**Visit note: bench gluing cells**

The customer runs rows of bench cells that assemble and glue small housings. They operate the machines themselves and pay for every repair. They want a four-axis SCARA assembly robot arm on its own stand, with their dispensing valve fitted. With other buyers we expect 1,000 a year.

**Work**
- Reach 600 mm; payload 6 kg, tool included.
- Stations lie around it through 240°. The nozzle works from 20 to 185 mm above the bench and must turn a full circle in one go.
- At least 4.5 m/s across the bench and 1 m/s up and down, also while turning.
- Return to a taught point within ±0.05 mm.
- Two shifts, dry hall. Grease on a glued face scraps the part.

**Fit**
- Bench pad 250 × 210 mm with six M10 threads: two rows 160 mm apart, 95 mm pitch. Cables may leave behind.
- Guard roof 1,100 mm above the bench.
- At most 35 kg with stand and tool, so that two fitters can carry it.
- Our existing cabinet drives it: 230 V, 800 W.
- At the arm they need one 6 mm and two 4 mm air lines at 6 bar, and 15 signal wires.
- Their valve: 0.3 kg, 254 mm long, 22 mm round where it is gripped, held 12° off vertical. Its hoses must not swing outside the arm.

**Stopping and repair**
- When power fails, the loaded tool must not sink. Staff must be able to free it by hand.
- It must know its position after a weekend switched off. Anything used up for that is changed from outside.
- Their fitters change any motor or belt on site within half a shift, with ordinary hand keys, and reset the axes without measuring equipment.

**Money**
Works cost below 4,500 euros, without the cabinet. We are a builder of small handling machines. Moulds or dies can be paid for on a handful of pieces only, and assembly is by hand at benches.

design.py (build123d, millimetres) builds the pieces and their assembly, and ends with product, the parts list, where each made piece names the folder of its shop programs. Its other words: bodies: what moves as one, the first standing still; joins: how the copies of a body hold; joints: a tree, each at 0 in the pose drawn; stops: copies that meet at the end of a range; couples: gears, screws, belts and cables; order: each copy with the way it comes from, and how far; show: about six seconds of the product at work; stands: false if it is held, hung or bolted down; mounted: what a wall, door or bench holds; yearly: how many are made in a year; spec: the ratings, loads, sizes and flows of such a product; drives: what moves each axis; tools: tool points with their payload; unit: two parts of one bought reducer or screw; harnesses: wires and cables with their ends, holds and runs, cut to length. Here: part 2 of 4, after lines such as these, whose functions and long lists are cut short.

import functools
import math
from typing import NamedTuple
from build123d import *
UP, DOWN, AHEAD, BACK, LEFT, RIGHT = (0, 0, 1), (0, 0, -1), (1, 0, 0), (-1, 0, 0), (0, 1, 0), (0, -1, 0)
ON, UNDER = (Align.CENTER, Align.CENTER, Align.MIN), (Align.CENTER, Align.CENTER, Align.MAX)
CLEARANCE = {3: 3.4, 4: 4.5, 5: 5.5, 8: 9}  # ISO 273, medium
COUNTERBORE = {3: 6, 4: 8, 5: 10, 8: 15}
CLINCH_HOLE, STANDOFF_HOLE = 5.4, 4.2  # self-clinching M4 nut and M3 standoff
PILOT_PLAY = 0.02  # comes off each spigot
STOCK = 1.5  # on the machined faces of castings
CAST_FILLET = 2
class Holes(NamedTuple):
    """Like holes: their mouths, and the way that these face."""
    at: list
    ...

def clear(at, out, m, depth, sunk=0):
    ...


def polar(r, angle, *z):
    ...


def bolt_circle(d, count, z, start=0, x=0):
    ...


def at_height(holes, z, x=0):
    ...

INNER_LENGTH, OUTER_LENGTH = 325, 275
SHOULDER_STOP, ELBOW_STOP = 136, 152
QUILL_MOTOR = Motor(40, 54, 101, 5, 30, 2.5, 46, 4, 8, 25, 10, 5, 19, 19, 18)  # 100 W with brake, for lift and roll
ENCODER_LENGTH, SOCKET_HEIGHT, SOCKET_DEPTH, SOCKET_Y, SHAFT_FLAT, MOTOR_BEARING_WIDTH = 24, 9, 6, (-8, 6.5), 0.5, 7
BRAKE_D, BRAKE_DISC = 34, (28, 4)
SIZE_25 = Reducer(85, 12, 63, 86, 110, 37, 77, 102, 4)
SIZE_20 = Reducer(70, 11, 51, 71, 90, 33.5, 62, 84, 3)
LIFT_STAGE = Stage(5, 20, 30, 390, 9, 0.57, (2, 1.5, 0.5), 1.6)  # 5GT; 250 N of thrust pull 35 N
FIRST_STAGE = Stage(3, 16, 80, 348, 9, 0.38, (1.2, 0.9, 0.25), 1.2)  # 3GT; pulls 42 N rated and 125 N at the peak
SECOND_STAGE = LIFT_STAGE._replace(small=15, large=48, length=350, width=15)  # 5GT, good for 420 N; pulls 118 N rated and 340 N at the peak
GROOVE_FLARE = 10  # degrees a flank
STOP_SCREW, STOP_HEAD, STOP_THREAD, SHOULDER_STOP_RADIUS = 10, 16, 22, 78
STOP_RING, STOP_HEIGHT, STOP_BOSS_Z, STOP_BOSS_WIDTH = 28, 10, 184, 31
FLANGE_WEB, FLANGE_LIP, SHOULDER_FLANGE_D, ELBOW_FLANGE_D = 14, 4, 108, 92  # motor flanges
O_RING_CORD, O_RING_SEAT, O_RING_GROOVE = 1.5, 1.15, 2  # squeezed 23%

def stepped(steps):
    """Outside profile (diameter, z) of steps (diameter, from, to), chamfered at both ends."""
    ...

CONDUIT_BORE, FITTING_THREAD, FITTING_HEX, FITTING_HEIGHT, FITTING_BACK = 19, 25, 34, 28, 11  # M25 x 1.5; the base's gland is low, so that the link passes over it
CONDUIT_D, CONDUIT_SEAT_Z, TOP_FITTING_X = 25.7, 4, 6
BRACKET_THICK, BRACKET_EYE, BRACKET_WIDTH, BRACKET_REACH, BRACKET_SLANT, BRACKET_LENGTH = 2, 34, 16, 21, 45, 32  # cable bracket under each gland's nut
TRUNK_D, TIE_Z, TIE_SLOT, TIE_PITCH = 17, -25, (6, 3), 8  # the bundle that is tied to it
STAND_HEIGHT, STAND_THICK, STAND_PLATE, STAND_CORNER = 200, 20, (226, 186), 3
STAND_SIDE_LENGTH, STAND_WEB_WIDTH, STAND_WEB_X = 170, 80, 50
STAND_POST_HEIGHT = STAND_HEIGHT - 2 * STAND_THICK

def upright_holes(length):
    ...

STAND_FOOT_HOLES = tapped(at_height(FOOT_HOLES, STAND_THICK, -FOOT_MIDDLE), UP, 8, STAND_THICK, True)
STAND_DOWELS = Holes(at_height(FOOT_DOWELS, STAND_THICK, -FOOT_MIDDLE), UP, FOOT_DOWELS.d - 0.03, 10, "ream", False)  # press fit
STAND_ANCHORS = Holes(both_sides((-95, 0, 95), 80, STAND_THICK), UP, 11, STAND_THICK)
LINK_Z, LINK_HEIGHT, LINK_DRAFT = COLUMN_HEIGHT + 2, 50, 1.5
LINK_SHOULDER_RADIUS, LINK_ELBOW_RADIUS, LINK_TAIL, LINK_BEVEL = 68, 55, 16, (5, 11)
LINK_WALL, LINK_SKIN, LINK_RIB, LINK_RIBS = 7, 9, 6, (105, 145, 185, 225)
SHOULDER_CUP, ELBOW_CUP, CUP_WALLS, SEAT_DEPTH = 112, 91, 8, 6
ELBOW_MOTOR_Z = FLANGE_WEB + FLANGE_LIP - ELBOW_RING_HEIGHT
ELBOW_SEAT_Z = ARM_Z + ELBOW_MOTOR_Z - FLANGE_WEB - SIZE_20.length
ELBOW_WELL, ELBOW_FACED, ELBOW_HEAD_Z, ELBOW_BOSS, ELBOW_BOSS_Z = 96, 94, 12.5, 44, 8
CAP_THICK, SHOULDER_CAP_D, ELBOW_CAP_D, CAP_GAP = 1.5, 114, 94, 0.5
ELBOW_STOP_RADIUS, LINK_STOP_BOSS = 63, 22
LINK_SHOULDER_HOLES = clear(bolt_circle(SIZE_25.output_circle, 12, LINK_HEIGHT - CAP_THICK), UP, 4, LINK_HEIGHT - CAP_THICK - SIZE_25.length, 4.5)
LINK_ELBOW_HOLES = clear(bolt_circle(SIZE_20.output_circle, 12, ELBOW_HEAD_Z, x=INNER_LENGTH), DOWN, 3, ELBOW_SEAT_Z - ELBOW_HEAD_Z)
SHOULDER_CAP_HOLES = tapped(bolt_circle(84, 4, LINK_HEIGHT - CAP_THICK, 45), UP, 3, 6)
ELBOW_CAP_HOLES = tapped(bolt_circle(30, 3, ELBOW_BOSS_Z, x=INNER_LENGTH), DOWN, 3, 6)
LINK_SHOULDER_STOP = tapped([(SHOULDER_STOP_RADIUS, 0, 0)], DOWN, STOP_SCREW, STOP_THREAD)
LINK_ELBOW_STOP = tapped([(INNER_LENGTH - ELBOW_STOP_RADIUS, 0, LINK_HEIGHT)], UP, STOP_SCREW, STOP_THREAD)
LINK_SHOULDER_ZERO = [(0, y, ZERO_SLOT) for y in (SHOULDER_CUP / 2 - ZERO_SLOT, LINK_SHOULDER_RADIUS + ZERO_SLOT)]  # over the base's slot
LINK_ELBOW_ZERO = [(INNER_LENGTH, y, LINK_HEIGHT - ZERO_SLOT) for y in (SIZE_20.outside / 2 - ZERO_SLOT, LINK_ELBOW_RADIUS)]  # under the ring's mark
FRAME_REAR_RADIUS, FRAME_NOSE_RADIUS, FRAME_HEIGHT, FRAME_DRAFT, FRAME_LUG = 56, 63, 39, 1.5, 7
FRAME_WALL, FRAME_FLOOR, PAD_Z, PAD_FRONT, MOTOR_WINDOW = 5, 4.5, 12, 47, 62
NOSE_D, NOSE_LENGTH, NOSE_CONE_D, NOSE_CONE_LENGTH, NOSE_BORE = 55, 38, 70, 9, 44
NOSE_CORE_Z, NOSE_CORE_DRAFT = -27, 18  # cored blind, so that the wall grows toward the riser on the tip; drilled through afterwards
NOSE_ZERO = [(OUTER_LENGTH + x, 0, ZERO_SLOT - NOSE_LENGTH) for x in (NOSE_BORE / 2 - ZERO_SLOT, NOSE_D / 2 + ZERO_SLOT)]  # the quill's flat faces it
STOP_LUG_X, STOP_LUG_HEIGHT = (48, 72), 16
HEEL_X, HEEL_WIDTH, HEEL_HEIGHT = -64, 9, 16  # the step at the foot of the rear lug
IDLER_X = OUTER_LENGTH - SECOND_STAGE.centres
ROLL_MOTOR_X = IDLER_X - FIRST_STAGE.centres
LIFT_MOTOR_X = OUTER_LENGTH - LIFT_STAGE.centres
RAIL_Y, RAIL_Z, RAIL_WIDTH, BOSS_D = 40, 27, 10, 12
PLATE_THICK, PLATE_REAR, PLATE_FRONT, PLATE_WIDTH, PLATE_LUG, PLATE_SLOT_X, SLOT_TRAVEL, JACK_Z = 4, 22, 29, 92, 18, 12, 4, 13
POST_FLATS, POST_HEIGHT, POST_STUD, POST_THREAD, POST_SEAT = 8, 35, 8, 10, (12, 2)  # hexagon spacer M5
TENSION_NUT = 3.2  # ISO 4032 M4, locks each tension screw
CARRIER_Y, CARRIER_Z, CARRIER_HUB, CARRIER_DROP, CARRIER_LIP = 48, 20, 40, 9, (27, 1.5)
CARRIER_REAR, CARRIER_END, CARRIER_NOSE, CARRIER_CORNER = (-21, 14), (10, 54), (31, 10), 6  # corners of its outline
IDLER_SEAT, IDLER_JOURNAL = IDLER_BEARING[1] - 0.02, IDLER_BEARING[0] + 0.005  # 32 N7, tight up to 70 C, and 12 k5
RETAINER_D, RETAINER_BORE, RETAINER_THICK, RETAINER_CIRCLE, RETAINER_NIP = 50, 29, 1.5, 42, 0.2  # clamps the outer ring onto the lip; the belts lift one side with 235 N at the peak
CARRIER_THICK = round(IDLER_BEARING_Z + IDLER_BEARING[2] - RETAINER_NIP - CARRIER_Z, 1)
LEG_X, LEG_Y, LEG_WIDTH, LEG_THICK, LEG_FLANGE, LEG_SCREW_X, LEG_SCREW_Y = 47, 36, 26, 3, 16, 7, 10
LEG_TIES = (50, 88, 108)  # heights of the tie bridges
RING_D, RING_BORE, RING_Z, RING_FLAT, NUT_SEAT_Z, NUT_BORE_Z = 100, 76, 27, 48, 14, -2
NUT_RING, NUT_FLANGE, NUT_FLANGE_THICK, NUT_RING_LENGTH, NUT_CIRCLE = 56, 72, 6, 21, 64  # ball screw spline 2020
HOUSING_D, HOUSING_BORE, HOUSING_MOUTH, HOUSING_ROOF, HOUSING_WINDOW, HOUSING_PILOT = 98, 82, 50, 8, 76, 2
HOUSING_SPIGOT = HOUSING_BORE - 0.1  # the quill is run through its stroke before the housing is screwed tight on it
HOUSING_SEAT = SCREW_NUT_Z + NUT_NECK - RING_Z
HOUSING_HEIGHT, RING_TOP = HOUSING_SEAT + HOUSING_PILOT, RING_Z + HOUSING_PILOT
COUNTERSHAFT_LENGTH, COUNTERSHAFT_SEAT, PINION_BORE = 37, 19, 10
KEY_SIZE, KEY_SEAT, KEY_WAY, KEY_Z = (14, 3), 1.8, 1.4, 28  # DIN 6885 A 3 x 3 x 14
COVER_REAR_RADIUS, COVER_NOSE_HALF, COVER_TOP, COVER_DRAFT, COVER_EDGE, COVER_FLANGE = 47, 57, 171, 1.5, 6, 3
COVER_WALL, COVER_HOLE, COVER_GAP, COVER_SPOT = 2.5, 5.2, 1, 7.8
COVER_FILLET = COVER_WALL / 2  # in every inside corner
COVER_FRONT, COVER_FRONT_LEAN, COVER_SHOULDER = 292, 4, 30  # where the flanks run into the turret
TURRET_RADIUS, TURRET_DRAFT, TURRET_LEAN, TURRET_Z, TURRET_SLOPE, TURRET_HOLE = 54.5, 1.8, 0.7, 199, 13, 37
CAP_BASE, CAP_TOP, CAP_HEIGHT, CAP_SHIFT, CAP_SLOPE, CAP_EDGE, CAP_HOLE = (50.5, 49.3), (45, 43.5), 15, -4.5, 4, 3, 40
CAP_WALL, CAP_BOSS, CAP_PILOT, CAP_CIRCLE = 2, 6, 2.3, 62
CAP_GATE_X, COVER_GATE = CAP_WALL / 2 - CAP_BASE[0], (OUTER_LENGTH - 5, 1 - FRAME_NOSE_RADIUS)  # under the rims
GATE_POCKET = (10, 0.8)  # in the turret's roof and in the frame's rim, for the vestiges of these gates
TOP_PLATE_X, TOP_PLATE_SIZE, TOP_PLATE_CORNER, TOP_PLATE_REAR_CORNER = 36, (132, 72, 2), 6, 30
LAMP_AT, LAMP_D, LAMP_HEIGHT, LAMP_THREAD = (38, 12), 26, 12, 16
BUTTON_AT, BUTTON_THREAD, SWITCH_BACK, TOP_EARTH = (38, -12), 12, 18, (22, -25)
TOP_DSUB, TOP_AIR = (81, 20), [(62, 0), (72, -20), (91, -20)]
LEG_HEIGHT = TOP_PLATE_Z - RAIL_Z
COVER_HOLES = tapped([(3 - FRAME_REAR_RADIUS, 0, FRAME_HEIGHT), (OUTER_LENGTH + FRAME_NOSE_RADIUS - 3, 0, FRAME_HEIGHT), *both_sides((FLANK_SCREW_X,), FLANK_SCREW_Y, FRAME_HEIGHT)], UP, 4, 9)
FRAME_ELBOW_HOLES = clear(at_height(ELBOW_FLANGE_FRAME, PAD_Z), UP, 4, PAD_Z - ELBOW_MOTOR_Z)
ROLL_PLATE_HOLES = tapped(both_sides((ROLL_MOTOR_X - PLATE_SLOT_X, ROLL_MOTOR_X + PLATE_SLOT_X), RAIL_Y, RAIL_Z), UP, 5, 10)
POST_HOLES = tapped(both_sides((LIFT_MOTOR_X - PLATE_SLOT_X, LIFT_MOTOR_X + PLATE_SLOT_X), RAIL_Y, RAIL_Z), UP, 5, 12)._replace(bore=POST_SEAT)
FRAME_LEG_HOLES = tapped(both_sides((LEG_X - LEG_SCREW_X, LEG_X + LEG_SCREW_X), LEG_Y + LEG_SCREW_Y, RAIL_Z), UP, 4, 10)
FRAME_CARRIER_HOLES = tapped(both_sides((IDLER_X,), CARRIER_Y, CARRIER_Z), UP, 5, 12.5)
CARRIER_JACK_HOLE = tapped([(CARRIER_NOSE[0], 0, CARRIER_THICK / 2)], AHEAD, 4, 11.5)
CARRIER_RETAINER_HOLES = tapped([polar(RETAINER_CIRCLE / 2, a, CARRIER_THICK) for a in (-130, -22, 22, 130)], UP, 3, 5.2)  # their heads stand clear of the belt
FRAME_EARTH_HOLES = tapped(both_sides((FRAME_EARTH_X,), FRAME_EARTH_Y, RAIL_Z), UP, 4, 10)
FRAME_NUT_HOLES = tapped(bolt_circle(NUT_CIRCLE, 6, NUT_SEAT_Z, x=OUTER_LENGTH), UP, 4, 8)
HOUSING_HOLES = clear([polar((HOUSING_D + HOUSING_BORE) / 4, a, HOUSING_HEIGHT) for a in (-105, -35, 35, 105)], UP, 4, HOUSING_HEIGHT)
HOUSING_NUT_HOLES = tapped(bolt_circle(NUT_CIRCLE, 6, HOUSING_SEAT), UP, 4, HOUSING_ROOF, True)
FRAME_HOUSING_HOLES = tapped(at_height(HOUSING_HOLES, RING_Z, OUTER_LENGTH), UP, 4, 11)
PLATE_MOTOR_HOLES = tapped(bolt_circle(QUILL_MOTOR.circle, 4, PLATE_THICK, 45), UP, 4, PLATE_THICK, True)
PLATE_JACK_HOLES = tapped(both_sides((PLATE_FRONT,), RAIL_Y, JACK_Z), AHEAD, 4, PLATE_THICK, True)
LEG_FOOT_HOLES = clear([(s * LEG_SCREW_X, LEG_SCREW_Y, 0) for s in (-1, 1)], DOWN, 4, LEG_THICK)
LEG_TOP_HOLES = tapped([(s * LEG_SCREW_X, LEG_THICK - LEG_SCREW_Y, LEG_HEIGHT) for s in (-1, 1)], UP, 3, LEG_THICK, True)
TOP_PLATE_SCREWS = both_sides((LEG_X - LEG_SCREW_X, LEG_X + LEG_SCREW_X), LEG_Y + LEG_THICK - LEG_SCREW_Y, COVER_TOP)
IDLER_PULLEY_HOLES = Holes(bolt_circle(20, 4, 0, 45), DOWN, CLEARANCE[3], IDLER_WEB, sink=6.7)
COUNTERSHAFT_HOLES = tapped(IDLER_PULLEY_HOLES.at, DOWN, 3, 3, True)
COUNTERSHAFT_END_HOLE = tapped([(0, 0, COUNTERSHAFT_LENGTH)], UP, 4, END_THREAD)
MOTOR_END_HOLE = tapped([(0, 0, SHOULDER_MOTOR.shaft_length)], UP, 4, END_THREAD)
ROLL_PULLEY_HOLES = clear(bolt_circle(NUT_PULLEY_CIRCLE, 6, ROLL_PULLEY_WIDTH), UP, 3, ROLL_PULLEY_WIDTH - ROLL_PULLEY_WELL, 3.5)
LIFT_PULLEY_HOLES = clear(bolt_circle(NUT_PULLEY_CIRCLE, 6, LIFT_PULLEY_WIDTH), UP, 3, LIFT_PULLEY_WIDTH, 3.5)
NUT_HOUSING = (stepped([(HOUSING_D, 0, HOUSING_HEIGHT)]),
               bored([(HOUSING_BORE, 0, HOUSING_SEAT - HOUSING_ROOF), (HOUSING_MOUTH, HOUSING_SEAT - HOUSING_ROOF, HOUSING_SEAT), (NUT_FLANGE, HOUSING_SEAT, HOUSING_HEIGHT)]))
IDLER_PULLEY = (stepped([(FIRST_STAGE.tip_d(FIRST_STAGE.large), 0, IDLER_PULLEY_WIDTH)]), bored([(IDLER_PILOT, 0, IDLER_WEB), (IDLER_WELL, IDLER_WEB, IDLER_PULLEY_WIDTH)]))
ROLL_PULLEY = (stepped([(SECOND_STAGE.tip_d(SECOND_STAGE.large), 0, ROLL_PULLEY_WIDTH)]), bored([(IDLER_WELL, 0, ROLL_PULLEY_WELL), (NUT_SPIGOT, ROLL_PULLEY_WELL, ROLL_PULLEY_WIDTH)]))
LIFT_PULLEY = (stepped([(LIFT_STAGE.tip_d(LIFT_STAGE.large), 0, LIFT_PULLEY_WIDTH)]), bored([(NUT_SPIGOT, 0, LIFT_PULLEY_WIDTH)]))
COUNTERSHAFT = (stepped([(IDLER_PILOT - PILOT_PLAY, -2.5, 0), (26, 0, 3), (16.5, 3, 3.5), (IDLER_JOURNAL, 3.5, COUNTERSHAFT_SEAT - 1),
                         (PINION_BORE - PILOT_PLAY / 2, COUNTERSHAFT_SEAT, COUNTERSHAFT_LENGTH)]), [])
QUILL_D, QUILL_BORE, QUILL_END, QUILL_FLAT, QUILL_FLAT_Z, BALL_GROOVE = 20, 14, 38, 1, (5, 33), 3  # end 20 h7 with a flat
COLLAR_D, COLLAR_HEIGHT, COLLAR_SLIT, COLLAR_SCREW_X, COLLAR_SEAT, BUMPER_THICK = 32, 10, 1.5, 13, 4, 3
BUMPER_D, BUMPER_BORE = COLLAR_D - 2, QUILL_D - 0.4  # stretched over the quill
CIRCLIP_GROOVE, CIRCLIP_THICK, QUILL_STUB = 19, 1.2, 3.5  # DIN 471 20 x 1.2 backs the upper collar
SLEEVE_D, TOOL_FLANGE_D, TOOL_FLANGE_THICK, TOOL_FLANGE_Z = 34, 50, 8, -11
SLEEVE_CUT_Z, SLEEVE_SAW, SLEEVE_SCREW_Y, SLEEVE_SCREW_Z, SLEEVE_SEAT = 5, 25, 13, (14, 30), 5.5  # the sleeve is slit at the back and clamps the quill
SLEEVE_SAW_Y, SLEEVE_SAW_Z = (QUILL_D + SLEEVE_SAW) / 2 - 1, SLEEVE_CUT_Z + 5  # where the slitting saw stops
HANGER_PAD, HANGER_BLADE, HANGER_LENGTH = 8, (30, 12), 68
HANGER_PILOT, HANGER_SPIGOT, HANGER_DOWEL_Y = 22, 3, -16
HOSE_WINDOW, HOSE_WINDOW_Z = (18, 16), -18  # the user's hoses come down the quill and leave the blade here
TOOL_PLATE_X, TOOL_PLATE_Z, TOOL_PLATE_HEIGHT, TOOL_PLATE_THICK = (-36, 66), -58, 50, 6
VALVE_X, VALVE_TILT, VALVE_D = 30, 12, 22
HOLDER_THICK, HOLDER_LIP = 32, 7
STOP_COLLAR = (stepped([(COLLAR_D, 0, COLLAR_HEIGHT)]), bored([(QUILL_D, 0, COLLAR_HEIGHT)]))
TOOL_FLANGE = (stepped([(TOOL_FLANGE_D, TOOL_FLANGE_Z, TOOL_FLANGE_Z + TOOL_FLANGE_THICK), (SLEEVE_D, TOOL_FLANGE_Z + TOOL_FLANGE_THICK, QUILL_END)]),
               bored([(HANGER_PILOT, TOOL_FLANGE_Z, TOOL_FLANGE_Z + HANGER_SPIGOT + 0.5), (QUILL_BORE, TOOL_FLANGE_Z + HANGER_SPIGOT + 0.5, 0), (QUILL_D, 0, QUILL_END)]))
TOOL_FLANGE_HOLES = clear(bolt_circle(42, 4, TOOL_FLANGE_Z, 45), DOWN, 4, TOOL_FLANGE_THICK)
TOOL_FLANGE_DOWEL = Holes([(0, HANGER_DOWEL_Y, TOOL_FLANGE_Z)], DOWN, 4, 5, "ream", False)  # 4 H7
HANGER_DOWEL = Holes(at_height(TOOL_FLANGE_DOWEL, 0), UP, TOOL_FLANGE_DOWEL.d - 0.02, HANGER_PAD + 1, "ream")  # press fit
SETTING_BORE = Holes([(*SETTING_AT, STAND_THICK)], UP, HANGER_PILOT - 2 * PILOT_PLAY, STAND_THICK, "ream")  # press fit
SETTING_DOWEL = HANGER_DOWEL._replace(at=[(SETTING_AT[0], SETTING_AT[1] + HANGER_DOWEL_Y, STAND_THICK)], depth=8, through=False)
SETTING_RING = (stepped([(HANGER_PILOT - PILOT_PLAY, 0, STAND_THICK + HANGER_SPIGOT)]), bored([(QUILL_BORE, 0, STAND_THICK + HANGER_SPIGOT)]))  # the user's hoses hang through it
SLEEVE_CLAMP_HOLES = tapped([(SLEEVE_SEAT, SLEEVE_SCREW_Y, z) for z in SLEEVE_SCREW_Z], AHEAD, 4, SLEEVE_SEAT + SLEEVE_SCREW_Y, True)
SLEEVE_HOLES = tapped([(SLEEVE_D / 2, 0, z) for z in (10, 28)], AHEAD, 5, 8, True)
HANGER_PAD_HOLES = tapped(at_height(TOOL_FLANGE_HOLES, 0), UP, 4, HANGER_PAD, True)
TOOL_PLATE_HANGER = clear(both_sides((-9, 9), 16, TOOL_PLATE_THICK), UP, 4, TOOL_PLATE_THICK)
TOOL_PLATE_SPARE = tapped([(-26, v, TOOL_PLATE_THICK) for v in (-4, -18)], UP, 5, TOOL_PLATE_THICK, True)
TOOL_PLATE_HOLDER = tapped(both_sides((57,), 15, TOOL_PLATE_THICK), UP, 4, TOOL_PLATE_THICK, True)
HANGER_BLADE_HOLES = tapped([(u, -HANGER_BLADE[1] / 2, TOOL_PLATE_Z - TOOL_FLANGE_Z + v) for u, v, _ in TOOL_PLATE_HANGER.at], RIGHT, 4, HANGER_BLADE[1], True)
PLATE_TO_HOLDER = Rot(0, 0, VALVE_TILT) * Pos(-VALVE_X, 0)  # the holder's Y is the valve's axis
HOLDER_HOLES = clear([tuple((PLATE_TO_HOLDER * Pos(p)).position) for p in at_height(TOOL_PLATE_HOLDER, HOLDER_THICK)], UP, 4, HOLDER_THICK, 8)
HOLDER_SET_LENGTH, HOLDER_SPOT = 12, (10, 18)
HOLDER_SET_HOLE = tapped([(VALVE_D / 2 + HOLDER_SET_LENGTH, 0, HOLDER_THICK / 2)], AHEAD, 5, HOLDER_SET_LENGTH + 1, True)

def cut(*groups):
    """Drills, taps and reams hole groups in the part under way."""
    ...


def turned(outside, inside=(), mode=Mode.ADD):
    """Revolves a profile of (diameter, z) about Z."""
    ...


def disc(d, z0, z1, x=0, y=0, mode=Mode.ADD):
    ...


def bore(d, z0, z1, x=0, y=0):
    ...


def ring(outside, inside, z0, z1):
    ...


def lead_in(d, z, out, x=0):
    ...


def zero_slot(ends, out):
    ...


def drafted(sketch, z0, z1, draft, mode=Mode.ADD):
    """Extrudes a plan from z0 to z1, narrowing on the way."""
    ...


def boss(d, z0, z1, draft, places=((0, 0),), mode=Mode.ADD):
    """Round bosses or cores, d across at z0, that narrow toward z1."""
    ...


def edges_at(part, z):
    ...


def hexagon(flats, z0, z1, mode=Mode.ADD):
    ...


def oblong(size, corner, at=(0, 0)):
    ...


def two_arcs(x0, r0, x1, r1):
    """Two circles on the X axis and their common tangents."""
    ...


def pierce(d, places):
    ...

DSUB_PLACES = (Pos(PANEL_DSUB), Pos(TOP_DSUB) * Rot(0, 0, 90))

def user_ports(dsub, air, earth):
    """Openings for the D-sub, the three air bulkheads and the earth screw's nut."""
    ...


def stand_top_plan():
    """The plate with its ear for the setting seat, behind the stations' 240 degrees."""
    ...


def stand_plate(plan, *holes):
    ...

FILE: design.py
def stand_upright(length):
    with BuildPart() as part:
        Box(length, STAND_THICK, STAND_POST_HEIGHT, align=ON)
        cut(*upright_holes(length))
    return part.part


def make_stand_top():
    return stand_plate(stand_top_plan(), STAND_FOOT_HOLES, STAND_DOWELS, SETTING_BORE, SETTING_DOWEL)


def make_setting_ring():
    with BuildPart() as part:
        turned(*SETTING_RING)
    return part.part


def make_stand_foot():
    return stand_plate(oblong(STAND_PLATE, STAND_CORNER), STAND_ANCHORS)


def make_stand_side():
    return stand_upright(STAND_SIDE_LENGTH)


def make_stand_web():
    return stand_upright(STAND_WEB_WIDTH)


# ================================================================ inner link
def link_plan(inset=0):
    return two_arcs(-LINK_TAIL, LINK_SHOULDER_RADIUS - inset, INNER_LENGTH, LINK_ELBOW_RADIUS - inset)


@functools.cache
def link_body():
    wide, high = LINK_BEVEL
    with BuildPart() as part:
        drafted(link_plan(), 0, LINK_HEIGHT - high, LINK_DRAFT)
        extrude(part.faces().sort_by(Axis.Z)[-1], high + STOCK, taper=math.degrees(math.atan2(wide, high)))
        boss(SIZE_20.outside - 2 * STOCK, LINK_HEIGHT + STOCK, ELBOW_SEAT_Z + STOCK, 2, [(INNER_LENGTH, 0)], Mode.SUBTRACT)
        fillet(edges_at(part, ELBOW_SEAT_Z + STOCK), CAST_FILLET)
    return part.part


@functools.cache
def link_room():
    """Pockets between the ribs, the shoulder cup and the well under the elbow."""
    with BuildSketch() as pockets:
        add(link_plan(LINK_WALL))
        with Locations((INNER_LENGTH / 2 + 4, 0)):
            Rectangle(INNER_LENGTH - 76, 200, mode=Mode.INTERSECT)
            Rectangle(INNER_LENGTH, LINK_RIB, mode=Mode.SUBTRACT)
        pierce(SHOULDER_CUP + 2 * CUP_WALLS, [(0, 0)])
        pierce(ELBOW_CUP + 2 * CUP_WALLS, [(INNER_LENGTH, 0)])
        with Locations((SHOULDER_STOP_RADIUS - 15, 0), (INNER_LENGTH - ELBOW_STOP_RADIUS + 15, 0)):
            SlotCenterToCenter(30, LINK_STOP_BOSS, mode=Mode.SUBTRACT)
        with Locations([(x, 0) for x in LINK_RIBS]):
            Rectangle(LINK_RIB, 200, mode=Mode.SUBTRACT)
        sharp = [v for f in pockets.faces() for v in f.vertices() if corner_angle(f, v) > 5]
        fillet(sharp, 4)
    with BuildSketch() as tail:
        SlotArc(Edge.make_circle(70, start_angle=155, end_angle=205), 11)
    with BuildPart() as part:
        boss(ELBOW_WELL, 0, ELBOW_HEAD_Z - STOCK, 3, [(INNER_LENGTH, 0)])
        boss(ELBOW_BOSS, ELBOW_HEAD_Z - STOCK, ELBOW_BOSS_Z - STOCK, 3, [(INNER_LENGTH, 0)], Mode.SUBTRACT)
        boss(SIZE_25.outside - 2 * STOCK, 0, SIZE_25.length - STOCK, 2)
        fillet(edges_at(part, SIZE_25.length - STOCK), CAST_FILLET)
        drafted(pockets.sketch, 0, LINK_HEIGHT - LINK_SKIN, 2)
        fillet(edges_at(part, LINK_HEIGHT - LINK_SKIN), CAST_FILLET)
        drafted(tail.sketch, 0, SIZE_25.length - STOCK, 2)
    return part.part


def corner_angle(face, vertex):
    """How far the outline turns at a vertex, in degrees."""
    a, b = [e.tangent_at(t) for e in face.edges() for t in (0, 1) if (e.position_at(t) - Vector(vertex)).length < 1e-4]
    return min(a.get_angle(b), a.get_angle(-b))


def make_inner_link():
    with BuildPart() as part:
        add(link_body())
        add(link_room(), mode=Mode.SUBTRACT)
        split(bisect_by=Plane.XY.offset(LINK_HEIGHT), keep=Keep.BOTTOM)  # the faced top is the datum of both reducer seats
        bore(SHOULDER_CUP, 0, SIZE_25.length - SEAT_DEPTH)
        bore(SIZE_25.outside, 0, SIZE_25.length)
        lead_in(SIZE_25.outside, SIZE_25.length - SEAT_DEPTH, DOWN)
        bore(SHOULDER_CAP_D + 2 * CAP_GAP, LINK_HEIGHT - CAP_THICK, LINK_HEIGHT)
        bore(SIZE_20.outside, ELBOW_SEAT_Z, LINK_HEIGHT, INNER_LENGTH)
        lead_in(SIZE_20.outside, LINK_HEIGHT, UP, INNER_LENGTH)
        bore(ELBOW_BOSS + 2, 0, ELBOW_BOSS_Z, INNER_LENGTH)
        with BuildSketch():
            with Locations((INNER_LENGTH, 0)):
                Circle(ELBOW_FACED / 2)
                Circle(ELBOW_BOSS / 2 + 1, mode=Mode.SUBTRACT)
        extrude(amount=ELBOW_HEAD_Z, mode=Mode.SUBTRACT)
        zero_slot(LINK_SHOULDER_ZERO, DOWN)
        zero_slot(LINK_ELBOW_ZERO, UP)
        cut(LINK_SHOULDER_HOLES, LINK_ELBOW_HOLES, SHOULDER_CAP_HOLES, ELBOW_CAP_HOLES, LINK_SHOULDER_STOP, LINK_ELBOW_STOP)
    return part.part


def link_cap(d, holes):
    with BuildPart() as part:
        with BuildSketch():
            Circle(d / 2)
            pierce(CLEARANCE[3], holes)
        extrude(amount=CAP_THICK)
    return part.part


def make_shoulder_cap():
    return link_cap(SHOULDER_CAP_D, SHOULDER_CAP_HOLES.at)


def make_elbow_cap():
    return link_cap(ELBOW_CAP_D, at_height(ELBOW_CAP_HOLES, 0, -INNER_LENGTH))


# ================================================================ outer arm
def frame_plan():
    with BuildSketch(mode=Mode.PRIVATE) as plan:
        add(two_arcs(0, FRAME_REAR_RADIUS, OUTER_LENGTH, FRAME_NOSE_RADIUS))
        with Locations([p[:2] for p in COVER_HOLES.at[:2]]):
            Circle(FRAME_LUG)
        fillet([v for v in plan.vertices() if corner_angle(plan.face(), v) > 5], 4)
    return plan.sketch


RAIL_X = (ROLL_MOTOR_X - PLATE_SLOT_X, LIFT_MOTOR_X + PLATE_SLOT_X)
QUILL_AXIS = [(OUTER_LENGTH, 0)]
HEEL = oblong((HEEL_WIDTH, HEEL_WIDTH), CAST_FILLET, (HEEL_X + HEEL_WIDTH / 2, 0))
HEEL_SWEEP = 40  # degrees each way round the lug


def stop_lug():
    """Each flank meets the elbow's stop ring square to its travel."""
    angle = math.radians(180 - ELBOW_STOP)
    flank = [(x, x * math.tan(angle) - STOP_RING / 2 / math.cos(angle)) for x in STOP_LUG_X]
    with BuildSketch(mode=Mode.PRIVATE) as plan:
        Polygon(*[(x, -y) for x, y in flank], *flank[::-1], align=None)
        fillet(plan.vertices(), CAST_FILLET)
    return plan.sketch


@functools.cache
def frame_body():
    """The nose is cast shut, and feeds the nut ring; the heel runs up to the parting."""
    with BuildPart() as part:
        drafted(frame_plan(), FRAME_HEIGHT + STOCK, 0, FRAME_DRAFT)
        with Locations((OUTER_LENGTH, 0, 0)):
            Cone(NOSE_D / 2, NOSE_CONE_D / 2, NOSE_CONE_LENGTH, align=UNDER)
        boss(NOSE_D, -NOSE_CONE_LENGTH, -NOSE_LENGTH - STOCK, FRAME_DRAFT, QUILL_AXIS)
        fillet(part.edges().sort_by(Axis.Z)[0], CAST_FILLET + STOCK)
        drafted(stop_lug(), 0, -STOP_LUG_HEIGHT, FRAME_DRAFT)
        drafted(HEEL, FRAME_HEIGHT + STOCK, 0, FRAME_DRAFT)
    return part.part


@functools.cache
def frame_room():
    """The tub with its pad, rails, bosses and nut ring"""
    top, side = FRAME_HEIGHT + STOCK, FRAME_NOSE_RADIUS
    with BuildSketch() as rails:
        with Locations([(sum(RAIL_X) / 2, s * RAIL_Y) for s in (-1, 1)]):
            SlotCenterToCenter(RAIL_X[1] - RAIL_X[0], RAIL_WIDTH + 2)
        with Locations([(x, math.copysign((abs(y) + side) / 2, y)) for x, y, _ in FRAME_LEG_HOLES.at[:2]]):
            with Locations((LEG_SCREW_X - BOSS_D / 2, 0)):
                RectangleRounded(LEG_WIDTH + BOSS_D, side - LEG_Y - LEG_SCREW_Y + BOSS_D + 2, 5)
    with BuildSketch() as carrier_seats:
        with Locations([(IDLER_X, s * (CARRIER_Y + side) / 2) for s in (-1, 1)]):
            SlotCenterToCenter(side - CARRIER_Y, BOSS_D + 1, rotation=90)
    with BuildPart() as part:
        drafted(two_arcs(0, FRAME_REAR_RADIUS - FRAME_WALL, OUTER_LENGTH, FRAME_NOSE_RADIUS - FRAME_WALL), top, FRAME_FLOOR, FRAME_DRAFT)
        fillet(part.edges().group_by(Axis.Z)[0], 3)
        drafted(oblong((2 * side, 3 * side), 5, (PAD_FRONT - side, 0)), 0, PAD_Z + STOCK, 2, Mode.SUBTRACT)
        drafted(rails.sketch, 0, RAIL_Z + STOCK, 2, Mode.SUBTRACT)
        drafted(carrier_seats.sketch, 0, CARRIER_Z + STOCK, 2, Mode.SUBTRACT)
        boss(BOSS_D + 3, 0, top, 2, COVER_HOLES.at[1:2], Mode.SUBTRACT)
        boss(BOSS_D, 0, top, 2, COVER_HOLES.at[:1] + COVER_HOLES.at[2:], Mode.SUBTRACT)
        boss(RING_D, 0, RING_TOP + STOCK, 2, QUILL_AXIS, Mode.SUBTRACT)
        boss(RING_BORE - 2 * STOCK, RING_TOP + STOCK, NUT_SEAT_Z + STOCK, 3, QUILL_AXIS)
        fillet(edges_at(part, NUT_SEAT_Z + STOCK), CAST_FILLET)
        boss(NUT_RING - 2 * STOCK, NUT_SEAT_Z + STOCK, NOSE_CORE_Z, NOSE_CORE_DRAFT, QUILL_AXIS)
        fillet(edges_at(part, NOSE_CORE_Z), 2 * CAST_FILLET)
    return part.part


PAD_FACED = 90
LEG_SEAT = oblong((LEG_WIDTH + 22, 2 * (LEG_Y + LEG_FLANGE) + 3), 6.5, (LEG_X - 5, 0))
CARRIER_SEAT = oblong((CARRIER_HUB, 2 * CARRIER_END[1] + 1), 6.5, (IDLER_X, 0))
MOTOR_OPENING = oblong([MOTOR_WINDOW] * 2, 6.5)
GATE_RELIEF = Pos(COVER_GATE[0], (FRAME_WALL - GATE_POCKET[0]) / 2 - FRAME_NOSE_RADIUS, FRAME_HEIGHT - GATE_POCKET[1]) * SlotCenterToCenter(8, GATE_POCKET[0])  # in the outer half of the rim


def make_arm_frame():
    with BuildPart() as part:
        add(frame_body())
        add(frame_room(), mode=Mode.SUBTRACT)
        split(bisect_by=Plane.XY.offset(FRAME_HEIGHT), keep=Keep.BOTTOM)
        split(bisect_by=Plane.XY.offset(-NOSE_LENGTH))
        bore(PAD_FACED, PAD_Z, FRAME_HEIGHT)
        extrude(MOTOR_OPENING, PAD_Z, mode=Mode.SUBTRACT)
        bore(ELBOW_FLANGE_D, 0, ELBOW_MOTOR_Z)
        lead_in(ELBOW_FLANGE_D, 0, DOWN)
        extrude(Pos(0, 0, RAIL_Z) * LEG_SEAT, FRAME_HEIGHT, mode=Mode.SUBTRACT)
        extrude(Pos(0, 0, CARRIER_Z) * CARRIER_SEAT, FRAME_HEIGHT, mode=Mode.SUBTRACT)
        with Locations([(sum(RAIL_X) / 2, s * RAIL_Y, RAIL_Z) for s in (-1, 1)]):
            Box(RAIL_X[1] - RAIL_X[0] + RAIL_WIDTH + 2, RAIL_WIDTH + 2, STOCK, align=ON, mode=Mode.SUBTRACT)
        bore(RING_D, RING_Z, FRAME_HEIGHT, OUTER_LENGTH)
        disc(HOUSING_SPIGOT, RING_Z, RING_TOP, OUTER_LENGTH)
        with Locations((OUTER_LENGTH - RING_FLAT, 0, CARRIER_Z - 0.5)):  # the carrier's tension screw bears here
            Box(5, CARRIER_HUB, RING_Z, align=(Align.MAX, Align.CENTER, Align.MIN), mode=Mode.SUBTRACT)
        for d, floor, mouth in ((RING_BORE, NUT_SEAT_Z, RING_TOP), (NUT_RING, NUT_BORE_Z, NUT_SEAT_Z)):
            bore(d, floor, mouth, OUTER_LENGTH)
            lead_in(d, mouth, UP, OUTER_LENGTH)
        bore(NOSE_BORE, -NOSE_LENGTH, NUT_BORE_Z, OUTER_LENGTH)
        extrude(GATE_RELIEF, GATE_POCKET[1], mode=Mode.SUBTRACT)
        zero_slot(NOSE_ZERO, DOWN)
        with BuildSketch(Plane((COVER_HOLES.at[0][0], 0, HEEL_HEIGHT))):
            Polygon((0, 0), polar(3 * FRAME_LUG, 180 - HEEL_SWEEP), polar(3 * FRAME_LUG, 180 + HEEL_SWEEP), align=None)
            Circle(FRAME_LUG + 0.05, mode=Mode.SUBTRACT)
        extrude(amount=FRAME_HEIGHT, mode=Mode.SUBTRACT)
        cut(COVER_HOLES, FRAME_ELBOW_HOLES, ROLL_PLATE_HOLES, POST_HOLES, FRAME_LEG_HOLES, FRAME_EARTH_HOLES, FRAME_CARRIER_HOLES, FRAME_NUT_HOLES, FRAME_HOUSING_HOLES)
    return part.part


TURRET_ROOF = Pos(OUTER_LENGTH - (TURRET_Z - FRAME_HEIGHT) * math.tan(math.radians(TURRET_LEAN)), 0, TURRET_Z) * Rot(0, TURRET_SLOPE, 0)
CAP_HOLE_X = OUTER_LENGTH - TURRET_ROOF.position.X - CAP_HEIGHT * math.tan(math.radians(TURRET_SLOPE))
CAP_SCREWS = bolt_circle(CAP_CIRCLE, 3, -COVER_WALL)


def top_plate_plan(gap=0):
    with BuildSketch(mode=Mode.PRIVATE) as plan:
        with Locations((TOP_PLATE_X, 0)):
            Rectangle(TOP_PLATE_SIZE[0] + 2 * gap, TOP_PLATE_SIZE[1] + 2 * gap)
        fillet(plan.vertices().group_by(Axis.X)[0], TOP_PLATE_REAR_CORNER + gap)
        fillet(plan.vertices().group_by(Axis.X)[-1], TOP_PLATE_CORNER + gap)
    return plan.sketch


@functools.cache
def hood(wall):
    """The cover's flanks and turret as one solid; with a wall, the room inside."""
    lean = (COVER_TOP - FRAME_HEIGHT) * math.tan(math.radians(COVER_FRONT_LEAN))
    with BuildPart() as turret:
        with Locations(Pos(OUTER_LENGTH, 0, FRAME_HEIGHT) * Rot(0, -TURRET_LEAN, 0) * Rot(0, 0, 180)):
            boss(2 * (TURRET_RADIUS - wall), -1, TURRET_Z, TURRET_DRAFT)
        split(bisect_by=Plane.XY.offset(FRAME_HEIGHT))
        split(bisect_by=Plane(TURRET_ROOF).offset(-wall), keep=Keep.BOTTOM)
        if wall:
            fillet(turret.faces().filter_by(Plane(TURRET_ROOF)).edges(), COVER_FILLET)
    with BuildPart() as part:
        drafted(two_arcs(0, COVER_REAR_RADIUS - wall, COVER_FRONT + 10, COVER_NOSE_HALF - wall), FRAME_HEIGHT, COVER_TOP + 1, COVER_DRAFT)
        with BuildSketch(Plane.XZ) as side_view:
            Polygon((-60, FRAME_HEIGHT), (COVER_FRONT - wall, FRAME_HEIGHT), (COVER_FRONT - wall - lean, COVER_TOP - wall), (-60, COVER_TOP - wall), align=None)
            fillet(side_view.vertices().group_by(Axis.Y)[-1].sort_by(Axis.X)[-1], COVER_SHOULDER - wall)
        extrude(amount=FRAME_NOSE_RADIUS, both=True, mode=Mode.INTERSECT)
        crest = [e for e in part.edges() if e.center().Z > FRAME_HEIGHT + 1 and (e.center().X > OUTER_LENGTH / 2 or e.center().Z > COVER_TOP - wall - 0.1)]
        fillet([e for e in crest if abs(e.center().Y) > 1 or e.center().X < 0], COVER_EDGE - wall)
        add(turret.part)
        if not wall:
            fillet([e for e in part.edges(Select.NEW) if e.center().Z > FRAME_HEIGHT + 1], COVER_FILLET)
    return part.part


@functools.cache
def cover_body():
    seat = FRAME_HEIGHT + COVER_FLANGE
    with BuildPart() as part:
        add(hood(0))
        drafted(frame_plan(), FRAME_HEIGHT, seat, 3)
        fillet(part.faces().filter_by(Plane.XY).sort_by(Axis.Z)[1].inner_wires().edges(), COVER_FILLET)
        boss(COVER_SPOT, seat, seat + COVER_FILLET, -3, COVER_HOLES.at[2:], Mode.SUBTRACT)  # flat seats for the screws on the flanks
        with Locations(TURRET_ROOF):
            boss(GATE_POCKET[0], -GATE_POCKET[1], 1, -TURRET_SLOPE - 5, [(CAP_GATE_X, 0)], Mode.SUBTRACT)
    return part.part


@functools.cache
def cover_room():
    with BuildPart() as part:
        add(hood(COVER_WALL))
        drafted(top_plate_plan(COVER_GAP + 0.1), COVER_TOP - COVER_WALL - 0.5, COVER_TOP + 0.5, 2)
        boss(TURRET_HOLE + 1, TURRET_Z - 10, TURRET_Z + 8, 2, QUILL_AXIS)
        for x, y, z in ((TURRET_ROOF * Pos(p)).position for p in CAP_SCREWS):
            boss(3.9, z - 1, z + 4, 2, [(x + 0.3, y)])
        boss(COVER_HOLE, FRAME_HEIGHT, FRAME_HEIGHT + COVER_FLANGE + 0.5, 1, COVER_HOLES.at)
    return part.part


def make_cover():
    with BuildPart() as part:
        add(cover_body())
        add(cover_room(), mode=Mode.SUBTRACT)
    return part.part


@functools.cache
def cap_dome(wall):
    with BuildPart() as part:
        with BuildSketch():
            Ellipse(CAP_BASE[0] - wall, CAP_BASE[1] - wall)
        with BuildSketch(Plane(Pos(CAP_SHIFT, 0, CAP_HEIGHT - wall) * Rot(0, -CAP_SLOPE, 0))):
            Ellipse(CAP_TOP[0] - 0.7 * wall, CAP_TOP[1] - 0.7 * wall)
        loft()
        fillet(part.faces().sort_by(Axis.Z)[-1].edges(), CAP_EDGE - wall)
    return part.part


@functools.cache
def cap_room():
    with BuildPart() as part:
        add(cap_dome(CAP_WALL))
        boss(CAP_BOSS + 0.5, CAP_HEIGHT + 4, 0, 1, CAP_SCREWS, Mode.SUBTRACT)
        for x, y, _ in CAP_SCREWS:
            boss(CAP_PILOT + 0.1, 0, CAP_HEIGHT - CAP_WALL + (x - CAP_SHIFT) * math.tan(math.radians(CAP_SLOPE)), 0.6, [(x, y)])
        boss(CAP_HOLE + 1, 6, CAP_HEIGHT + 4, 2, [(CAP_HOLE_X, 0)])
    return part.part


def make_turret_cap():
    with BuildPart() as part:
        add(cap_dome(0))
        add(cap_room(), mode=Mode.SUBTRACT)
    return part.part


def make_top_plate():
    with BuildPart() as part:
        with BuildSketch():
            add(top_plate_plan())
            pierce(FITTING_THREAD + 0.4, [(TOP_FITTING_X, 0)])
            pierce(LAMP_THREAD + 0.3, [LAMP_AT])
            pierce(BUTTON_THREAD + 0.3, [BUTTON_AT])
            pierce(CLEARANCE[3], TOP_PLATE_SCREWS)
            user_ports(DSUB_PLACES[1], TOP_AIR, TOP_EARTH)
        extrude(amount=TOP_PLATE_SIZE[2])
    return part.part


def bend_corners(sketch, inner, outer, thick):
    """Rounds a sheet's section: one thickness inside each bend, two outside."""
    for corners, radius in ((inner, thick), (outer, 2 * thick)):
        fillet([sketch.vertices().sort_by_distance((*c, 0))[0] for c in corners], radius)


def tie_slots():
    with BuildSketch(mode=Mode.PRIVATE) as plan:
        with GridLocations(TIE_PITCH, 0, 2, 1):
            SlotOverall(*TIE_SLOT, rotation=90)
    return plan.sketch


def leg_ties():
    """Across the web and up from the foot: the lowest bridge takes an upright wire, the others level cables."""
    return [Pos(0, z) * Rot(0, 0, 90 * bool(k)) * tie_slots() for k, z in enumerate(LEG_TIES)]


def make_plate_leg():
    t, h, f = LEG_THICK, LEG_HEIGHT, LEG_FLANGE
    with BuildPart() as part:
        with BuildSketch(Plane.YZ) as section:
            Polygon((0, 0), (f, 0), (f, t), (t, t), (t, h), (t - f, h), (t - f, h - t), (0, h - t), align=None)
            bend_corners(section, [(t, t), (0, h - t)], [(0, 0), (t, h)], t)
        extrude(amount=LEG_WIDTH / 2, both=True)
        for slots in leg_ties():
            extrude(Plane.XZ * slots, -t, mode=Mode.SUBTRACT)
        cut(LEG_FOOT_HOLES, LEG_TOP_HOLES)
    return part.part


def bracket_section():
    """Corners of the face toward the cables: the eye's rim, two bends and the tip."""
    knee = -BRACKET_THICK - (BRACKET_REACH - TRUNK_D / 2) / math.tan(math.radians(BRACKET_SLANT))
    return [(-BRACKET_EYE / 2, -BRACKET_THICK), (BRACKET_REACH, -BRACKET_THICK), (TRUNK_D / 2, knee), (TRUNK_D / 2, -BRACKET_LENGTH)]


def bracket_plan(length):
    with BuildSketch(mode=Mode.PRIVATE) as plan:
        Circle(BRACKET_EYE / 2)
        Rectangle(BRACKET_WIDTH, length, align=(Align.CENTER, Align.MIN))
        pierce(FITTING_THREAD + 0.4, [(0, 0)])
    return plan.sketch


def make_cable_bracket():
    """The gland's nut clamps its eye; its tongue reaches round the nut to the bundle"""
    t, (rim, heel, knee, tip) = BRACKET_THICK, bracket_section()
    outer_heel = (heel[0] + t * math.tan(math.radians(90 + BRACKET_SLANT) / 2), 0)
    outer_knee = (knee[0] + t, knee[1] - t * math.tan(math.radians(BRACKET_SLANT) / 2))
    with BuildPart() as part:
        with BuildSketch(Plane.YZ) as section:
            Polygon(rim, heel, knee, tip, (tip[0] + t, tip[1]), outer_knee, outer_heel, (rim[0], 0), align=None)
            bend_corners(section, [heel, outer_knee], [outer_heel, knee], t)
        extrude(amount=BRACKET_EYE, both=True)
        extrude(bracket_plan(BRACKET_EYE), -t, mode=Mode.INTERSECT)
        with BuildSketch(Plane.YZ):
            add(section.sketch_local)
            Rectangle(FITTING_THREAD + 2, 2 * t, mode=Mode.SUBTRACT)
            split(bisect_by=Plane.YZ)
        extrude(amount=BRACKET_WIDTH / 2, both=True)
        extrude(Plane((0, TRUNK_D / 2, TIE_Z), x_dir=AHEAD, z_dir=LEFT) * tie_slots(), t, mode=Mode.SUBTRACT)
    return part.part


def motor_plate_openings():
    with BuildSketch(mode=Mode.PRIVATE) as plan:
        Circle(QUILL_MOTOR.pilot / 2 + 0.3)
        with GridLocations(2 * PLATE_SLOT_X, 2 * RAIL_Y, 2, 2):
            SlotCenterToCenter(SLOT_TRAVEL, CLEARANCE[5])
    return plan.sketch

def make_motor_plate():
    t, x = PLATE_THICK, PLATE_FRONT
    with BuildPart() as part:
        with BuildSketch(Plane.XZ) as section:
            Polygon((-PLATE_REAR, 0), (x, 0), (x, PLATE_LUG), (x - t, PLATE_LUG), (x - t, t), (-PLATE_REAR, t), align=None)
            bend_corners(section, [(x - t, t)], [(x, 0)], t)
        extrude(amount=PLATE_WIDTH / 2, both=True)
        extrude(motor_plate_openings(), t, mode=Mode.SUBTRACT)
        cut(PLATE_MOTOR_HOLES, PLATE_JACK_HOLES)
    return part.part


def carrier_outline():
    side = [CARRIER_NOSE, CARRIER_END, (-CARRIER_END[0], CARRIER_END[1]), CARRIER_REAR]
    with BuildSketch(mode=Mode.PRIVATE) as plan:
        Polygon(*side, *[(x, -y) for x, y in side[::-1]], align=None)
        fillet(plan.vertices(), CARRIER_CORNER)
    return plan.sketch


def make_idler_carrier():
    with BuildPart() as part:
        with BuildSketch():
            add(carrier_outline())
            with GridLocations(0, 2 * CARRIER_Y, 1, 2):
                SlotCenterToCenter(SLOT_TRAVEL, CLEARANCE[5], mode=Mode.SUBTRACT)
        extrude(amount=CARRIER_THICK)
        disc(CARRIER_HUB, -CARRIER_DROP, 0)
        bore(CARRIER_LIP[0], -CARRIER_DROP, CARRIER_THICK)
        bore(IDLER_SEAT, CARRIER_LIP[1] - CARRIER_DROP, CARRIER_THICK)
        lead_in(IDLER_SEAT, CARRIER_THICK, UP)
        cut(CARRIER_JACK_HOLE, CARRIER_RETAINER_HOLES)
    return part.part


def make_bearing_retainer():
    with BuildPart() as part:
        with BuildSketch():
            Circle(RETAINER_D / 2)
            pierce(RETAINER_BORE, [(0, 0)])
            pierce(CLEARANCE[3], CARRIER_RETAINER_HOLES.at)
        extrude(amount=RETAINER_THICK)
    return part.part


def key_outline():
    """On the floor of the countershaft's key seat."""
    with BuildSketch(Plane((PINION_BORE / 2 - KEY_SEAT, 0, KEY_Z), x_dir=UP, z_dir=AHEAD), mode=Mode.PRIVATE) as plan:
        SlotOverall(*KEY_SIZE)
    return plan.sketch


def make_countershaft():
    with BuildPart() as part:
        turned(*COUNTERSHAFT)
        extrude(key_outline(), KEY_SIZE[1], mode=Mode.SUBTRACT)
        cut(COUNTERSHAFT_HOLES, COUNTERSHAFT_END_HOLE)
    return part.part


def shaft_flat(d, z0, z1, depth=SHAFT_FLAT):
    with Locations((d / 2 - depth, 0, z0)):
        Box(2 * depth, d, z1 - z0, align=(Align.MIN, Align.CENTER, Align.MIN), mode=Mode.SUBTRACT)


def pulley_section(stage, teeth):
    """GT grooves: a round root, flared flanks and rounded tips."""
    (depth, root, tip), radius = stage.groove, stage.tip_d(teeth) / 2
    groove = two_arcs(0, root, depth, root + depth * math.sin(math.radians(GROOVE_FLARE)))
    with BuildSketch(mode=Mode.PRIVATE) as section:
        Circle(radius)
        with PolarLocations(radius - depth + root, teeth):
            add(groove, mode=Mode.SUBTRACT)
        fillet([v for v in section.vertices() if math.hypot(v.X, v.Y) > radius - 0.01], tip)
    return section.sketch


def large_pulley(profile, stage, holes):
    outside, inside = profile
    with BuildPart() as part:
        extrude(pulley_section(stage, stage.large), outside[-1][1])
        turned(inside, mode=Mode.SUBTRACT)
        cut(holes)
    return part.part


def make_idler_pulley():
    return large_pulley(IDLER_PULLEY, FIRST_STAGE, IDLER_PULLEY_HOLES)


def make_roll_pulley():
    return large_pulley(ROLL_PULLEY, SECOND_STAGE, ROLL_PULLEY_HOLES)


def make_lift_pulley():
    return large_pulley(LIFT_PULLEY, LIFT_STAGE, LIFT_PULLEY_HOLES)


def make_nut_housing():
    with BuildPart() as part:
        turned(*NUT_HOUSING)
        with Locations((0, 0, HOUSING_SEAT - HOUSING_ROOF - 1)):
            Box(HOUSING_D, HOUSING_WINDOW, HOUSING_HEIGHT, align=(Align.MAX, Align.CENTER, Align.MAX), mode=Mode.SUBTRACT)
        cut(HOUSING_HOLES, HOUSING_NUT_HOLES)
    return part.part


# ================================================================ quill fittings and tool
def make_stop_collar():
    with BuildPart() as part:
        turned(*STOP_COLLAR)
        Box(COLLAR_D, COLLAR_SLIT, COLLAR_HEIGHT, align=(Align.MIN, Align.CENTER, Align.MIN), mode=Mode.SUBTRACT)
        with Locations(Plane((COLLAR_SCREW_X, 0, COLLAR_HEIGHT / 2), z_dir=RIGHT).location):
            bore(3, -COLLAR_D, 0)
            bore(CLEARANCE[3], 0, COLLAR_D)
            bore(COUNTERBORE[3], COLLAR_SEAT, COLLAR_D)
    return part.part


def make_quill_bumper():
    with BuildPart() as part:
        ring(BUMPER_D, BUMPER_BORE, 0, BUMPER_THICK)
    return part.part


def make_tool_flange():
    with BuildPart() as part:
        turned(*TOOL_FLANGE)
        with Locations((0, 0, SLEEVE_CUT_Z)):
            Box(SLEEVE_D + 2, SLEEVE_D, COLLAR_SLIT, align=(Align.CENTER, Align.MIN, Align.MIN), mode=Mode.SUBTRACT)
        with BuildSketch(Plane.YZ):
            SlotCenterPoint((SLEEVE_SAW_Y, QUILL_END), (SLEEVE_SAW_Y, SLEEVE_SAW_Z), SLEEVE_SAW)
        extrude(amount=COLLAR_SLIT / 2, both=True, mode=Mode.SUBTRACT)
        cut(TOOL_FLANGE_HOLES, TOOL_FLANGE_DOWEL, SLEEVE_HOLES, SLEEVE_CLAMP_HOLES,
            clear(SLEEVE_CLAMP_HOLES.at, AHEAD, 4, SLEEVE_SEAT), Holes(SLEEVE_CLAMP_HOLES.at, BACK, COUNTERBORE[4], SLEEVE_D / 2))
    return part.part


HANGER_OUTLINE = oblong(HANGER_BLADE, 1)
HANGER_WINDOW = Plane((0, HANGER_BLADE[1] / 2 + 0.5, HOSE_WINDOW_Z), x_dir=UP, z_dir=RIGHT) * SlotOverall(*HOSE_WINDOW)
HANGER_BLANK = (stepped([(35, -HANGER_LENGTH, -HANGER_PAD), (TOOL_FLANGE_D, -HANGER_PAD, 0), (HANGER_PILOT - PILOT_PLAY, 0, HANGER_SPIGOT)]), [])


def make_tool_hanger():
    with BuildPart() as part:
        turned(*HANGER_BLANK)
        split(bisect_by=Plane.XY.offset(-HANGER_PAD))
        extrude(HANGER_OUTLINE, -HANGER_LENGTH)
        bore(QUILL_BORE, HOSE_WINDOW_Z, HANGER_SPIGOT)
        lead_in(QUILL_BORE, HANGER_SPIGOT, UP)
        extrude(HANGER_WINDOW, HANGER_BLADE[1] + 1, mode=Mode.SUBTRACT)
        cut(HANGER_PAD_HOLES, HANGER_DOWEL, HANGER_BLADE_HOLES)
    return part.part


TOOL_PLATE_OUTLINE = oblong((TOOL_PLATE_X[1] - TOOL_PLATE_X[0], TOOL_PLATE_HEIGHT), 1.5, (sum(TOOL_PLATE_X) / 2, 0))
VALVE_SEAT = Pos(0, 0, HOLDER_THICK / 2) * Rot(-90, 0, 0)


def make_tool_plate():
    with BuildPart() as part:
        extrude(TOOL_PLATE_OUTLINE, TOOL_PLATE_THICK)
        cut(TOOL_PLATE_HANGER, TOOL_PLATE_SPARE, TOOL_PLATE_HOLDER)
    return part.part


def holder_outline():
    """The left side leans with the valve, which shows through it."""
    half, tilt = TOOL_PLATE_HEIGHT / 2, math.radians(VALVE_TILT)
    left, lean = VALVE_X - HOLDER_LIP / math.cos(tilt), half * math.tan(tilt)
    with BuildSketch(mode=Mode.PRIVATE) as plan:
        Polygon((left - lean, -half), (TOOL_PLATE_X[1], -half), (TOOL_PLATE_X[1], half), (left + lean, half), align=None)
        fillet(plan.vertices(), 1.5)
    return PLATE_TO_HOLDER * plan.sketch


def make_valve_holder():
    with BuildPart() as part:
        extrude(holder_outline(), HOLDER_THICK)
        with Locations(VALVE_SEAT):
            bore(VALVE_D, -TOOL_PLATE_HEIGHT, TOOL_PLATE_HEIGHT)
        cut(HOLDER_HOLES, HOLDER_SET_HOLE, Holes(HOLDER_SET_HOLE.at, BACK, *HOLDER_SPOT))
    return part.part


# ================================================================ bought parts
HEADS = {"ISO4762": {3: (5.5, 3, 2.5), 4: (7, 4, 3), 5: (8.5, 5, 4), 8: (13, 8, 6), STOP_SCREW: (STOP_HEAD, STOP_HEIGHT, 8)},  # diameter, height, key
         "ISO7380": {3: (5.7, 1.65, 2), 4: (7.6, 2.2, 2.5)}, "ISO10642": {3: (6.7, 0, 2)},
         "ISO4026": {4: (4, 0, 2), 5: (5, 0, 2.5)}, "ISO4017": {4: (8.1, 2.8, 7)}}


@functools.cache
def screw(standard, m, length):
    d, high, key = HEADS[standard][m]
    head = {"ISO4762": [(m, 0), (d, 0), (d, 0.9 * high), (0.9 * d, high)], "ISO4026": [(m, 0)], "ISO10642": [(m, (m - d) / 2), (d, 0)],
            "ISO7380": [(m, 0), (d, 0), (d, 0.15 * high), (0.9 * d, 0.45 * high), (0.5 * d, high)],
            "ISO4017": [(m, 0), (key - 0.1, 0), (d, 0.4), (d, high - 0.4), (key - 0.1, high)]}[standard]
    point = min(0.12 * m, 0.6)
    with BuildPart() as part:
        turned([(m - 2 * point, -length), (m, point - length), *head])
        if standard == "ISO4017":
            hexagon(key, -length, high, Mode.INTERSECT)
        else:
            hexagon(key, high - (0.55 * high or min(0.39 * length, 0.5 * m)), high, Mode.SUBTRACT)
    return part.part


def make_tapping_screw():
    with BuildPart() as part:
        turned([(0.6, -9.5), (2.9, -7.2), (2.9, 0), (5.5, 0), (5.5, 1.4), (3.6, 2.4)])
        with Locations(Pos(0, 0, 2.4), Pos(0, 0, 2.4) * Rot(0, 0, 90)):
            Box(3, 0.7, 1.3, align=UNDER, mode=Mode.SUBTRACT)
    return part.part


@functools.cache
def plain_ring(outside, inside, height):
    with BuildPart() as part:
        ring(outside, inside, 0, height)
    return part.part


@functools.cache
def lock_nut(thread):
    with BuildPart() as part:
        hexagon(thread + (5 if thread == FITTING_THREAD else 3), -4, 0)
        bore(thread, -4, 0)
    return part.part


@functools.cache
def make_clinch_nut():
    with BuildPart() as part:
        turned([(CLINCH_HOLE, -0.9), (CLINCH_HOLE, 0), (7.9, 0), (7.9, 2)], [(4, -0.9), (4, 2)])
    return part.part


@functools.cache
def dowel(d, length):
    with BuildPart() as part:
        turned(stepped([(d, 0, length)]))
    return part.part


def make_key():
    with BuildPart() as part:
        extrude(key_outline(), KEY_SIZE[1])
    return part.part


def make_motor_post():
    with BuildPart() as part:
        hexagon(POST_FLATS, 0, POST_HEIGHT)
        disc(5, -POST_STUD, 0)
        bore(5, POST_HEIGHT - POST_THREAD, POST_HEIGHT)
    return part.part


@functools.cache
def make_tension_nut():
    with BuildPart() as part:
        hexagon(7, 0, TENSION_NUT)
        turned([(7, 0), (8.2, 0.4), (8.2, TENSION_NUT - 0.4), (7, TENSION_NUT)], [(4, 0), (4, TENSION_NUT)], Mode.INTERSECT)
    return part.part


def make_circlip():
    radius = CIRCLIP_GROOVE / 2
    lugs = [polar(radius + 2.2, a) for a in (-15, 15)]
    with BuildPart() as part:
        with BuildSketch():
            with Locations((-0.5, 0)):
                Circle(radius + 2.1)
            with Locations(lugs):
                Circle(2)
            Circle(radius, mode=Mode.SUBTRACT)
            Rectangle(CIRCLIP_GROOVE, 2.5, align=(Align.MIN, Align.CENTER), mode=Mode.SUBTRACT)
            pierce(2, lugs)
        extrude(amount=CIRCLIP_THICK)
    return part.part


def o_ring(inside):
    with BuildPart() as part:
        Torus((inside + O_RING_CORD) / 2, O_RING_CORD / 2)
    return part.part


def motor_sockets(m):
    """Mouths of the power and the encoder socket (Micro-Fit): to the rear on the large motors, to the side on the small."""
    if m.side > QUILL_MOTOR.side:
        return [Plane(((m.side - SOCKET_HEIGHT - 1) / 2, y, -m.length), x_dir=LEFT, z_dir=DOWN) for y in SOCKET_Y]
    return [Plane(((m.side - 1) / 2 + SOCKET_HEIGHT, y, 14 - m.length), x_dir=LEFT, z_dir=AHEAD) for y in SOCKET_Y]


def socket_columns(m):
    """Pairs of pins: three phases and earth, with the brake's two; the encoder's six lines have four, so that the plugs can't be swapped."""
    return (3 if m.brake else 2, 4)


def socket_width(m, k):
    return 3 * socket_columns(m)[k] + 1.2


def motor_outline(m, z0, z1, less=0):
    with BuildSketch(Plane.XY.offset(z0), mode=Mode.PRIVATE) as plan:
        Rectangle(m.side - less, m.side - less)
        Circle(m.corners / 2, mode=Mode.INTERSECT)
        if z1 < 0:
            with PolarLocations(m.circle / 2 + m.screw, 4, 45):
                SlotCenterToCenter(2 * m.screw, 2 * m.screw + 1, mode=Mode.SUBTRACT)
    extrude(plan.sketch, z1 - z0)


def socket_pod(mouth, width, top, mode=Mode.ADD):
    x, y, z = mouth.origin - Vector(SOCKET_HEIGHT / 2, 0, 6) * mouth.z_dir.X
    with Locations((x, y, z)):
        Box(SOCKET_HEIGHT, width, top - z, align=ON, mode=mode)


def motor_bearing_seats(m):
    return (-MOTOR_BEARING_WIDTH - 1, ENCODER_LENGTH - m.length + 2)


def brake_seat(m):
    return ENCODER_LENGTH - m.length + 10


@functools.cache
def motor_stator(m):
    rear = ENCODER_LENGTH - m.length
    mouth = motor_sockets(m)[0]
    with BuildPart() as part:
        motor_outline(m, -m.flange, 0)
        motor_outline(m, rear, -m.flange)
        turned([(m.pilot - PILOT_PLAY, 0), (m.pilot - PILOT_PLAY, m.pilot_length - 0.3), (m.pilot - 0.6, m.pilot_length)])
        socket_pod(mouth, socket_width(m, 0) + 2, rear + 14)
        with Locations(mouth.location):
            Box(socket_width(m, 0), 7.2, SOCKET_DEPTH, align=UNDER, mode=Mode.SUBTRACT)
        bore(m.shoulder + 1, rear, 3)
        bore(m.rotor + 1, brake_seat(m), -9)
        if m.brake:
            bore(BRAKE_D, brake_seat(m), brake_seat(m) + m.brake)
        for z in motor_bearing_seats(m):
            bore(m.bearing, z, z + MOTOR_BEARING_WIDTH)
        cut(clear(bolt_circle(m.circle, 4, 0, 45), UP, m.screw, m.flange))
    return part.part


def motor_rotor(m):
    rear, magnets = ENCODER_LENGTH - m.length, brake_seat(m) + m.brake + 0.2
    with BuildPart() as part:
        turned(stepped([(m.side / 2, rear - 10, rear - 8), (m.shoulder, rear - 8, magnets), (m.rotor, magnets, -9.2), (m.shoulder, -9.2, m.shoulder_z), (m.shaft, m.shoulder_z, m.shaft_length)]))
        shaft_flat(m.shaft, m.shoulder_z + 1, m.shaft_length)
        if m.brake:
            shaft_flat(m.shoulder, brake_seat(m), magnets - 1)
        else:
            cut(MOTOR_END_HOLE)
    return part.part
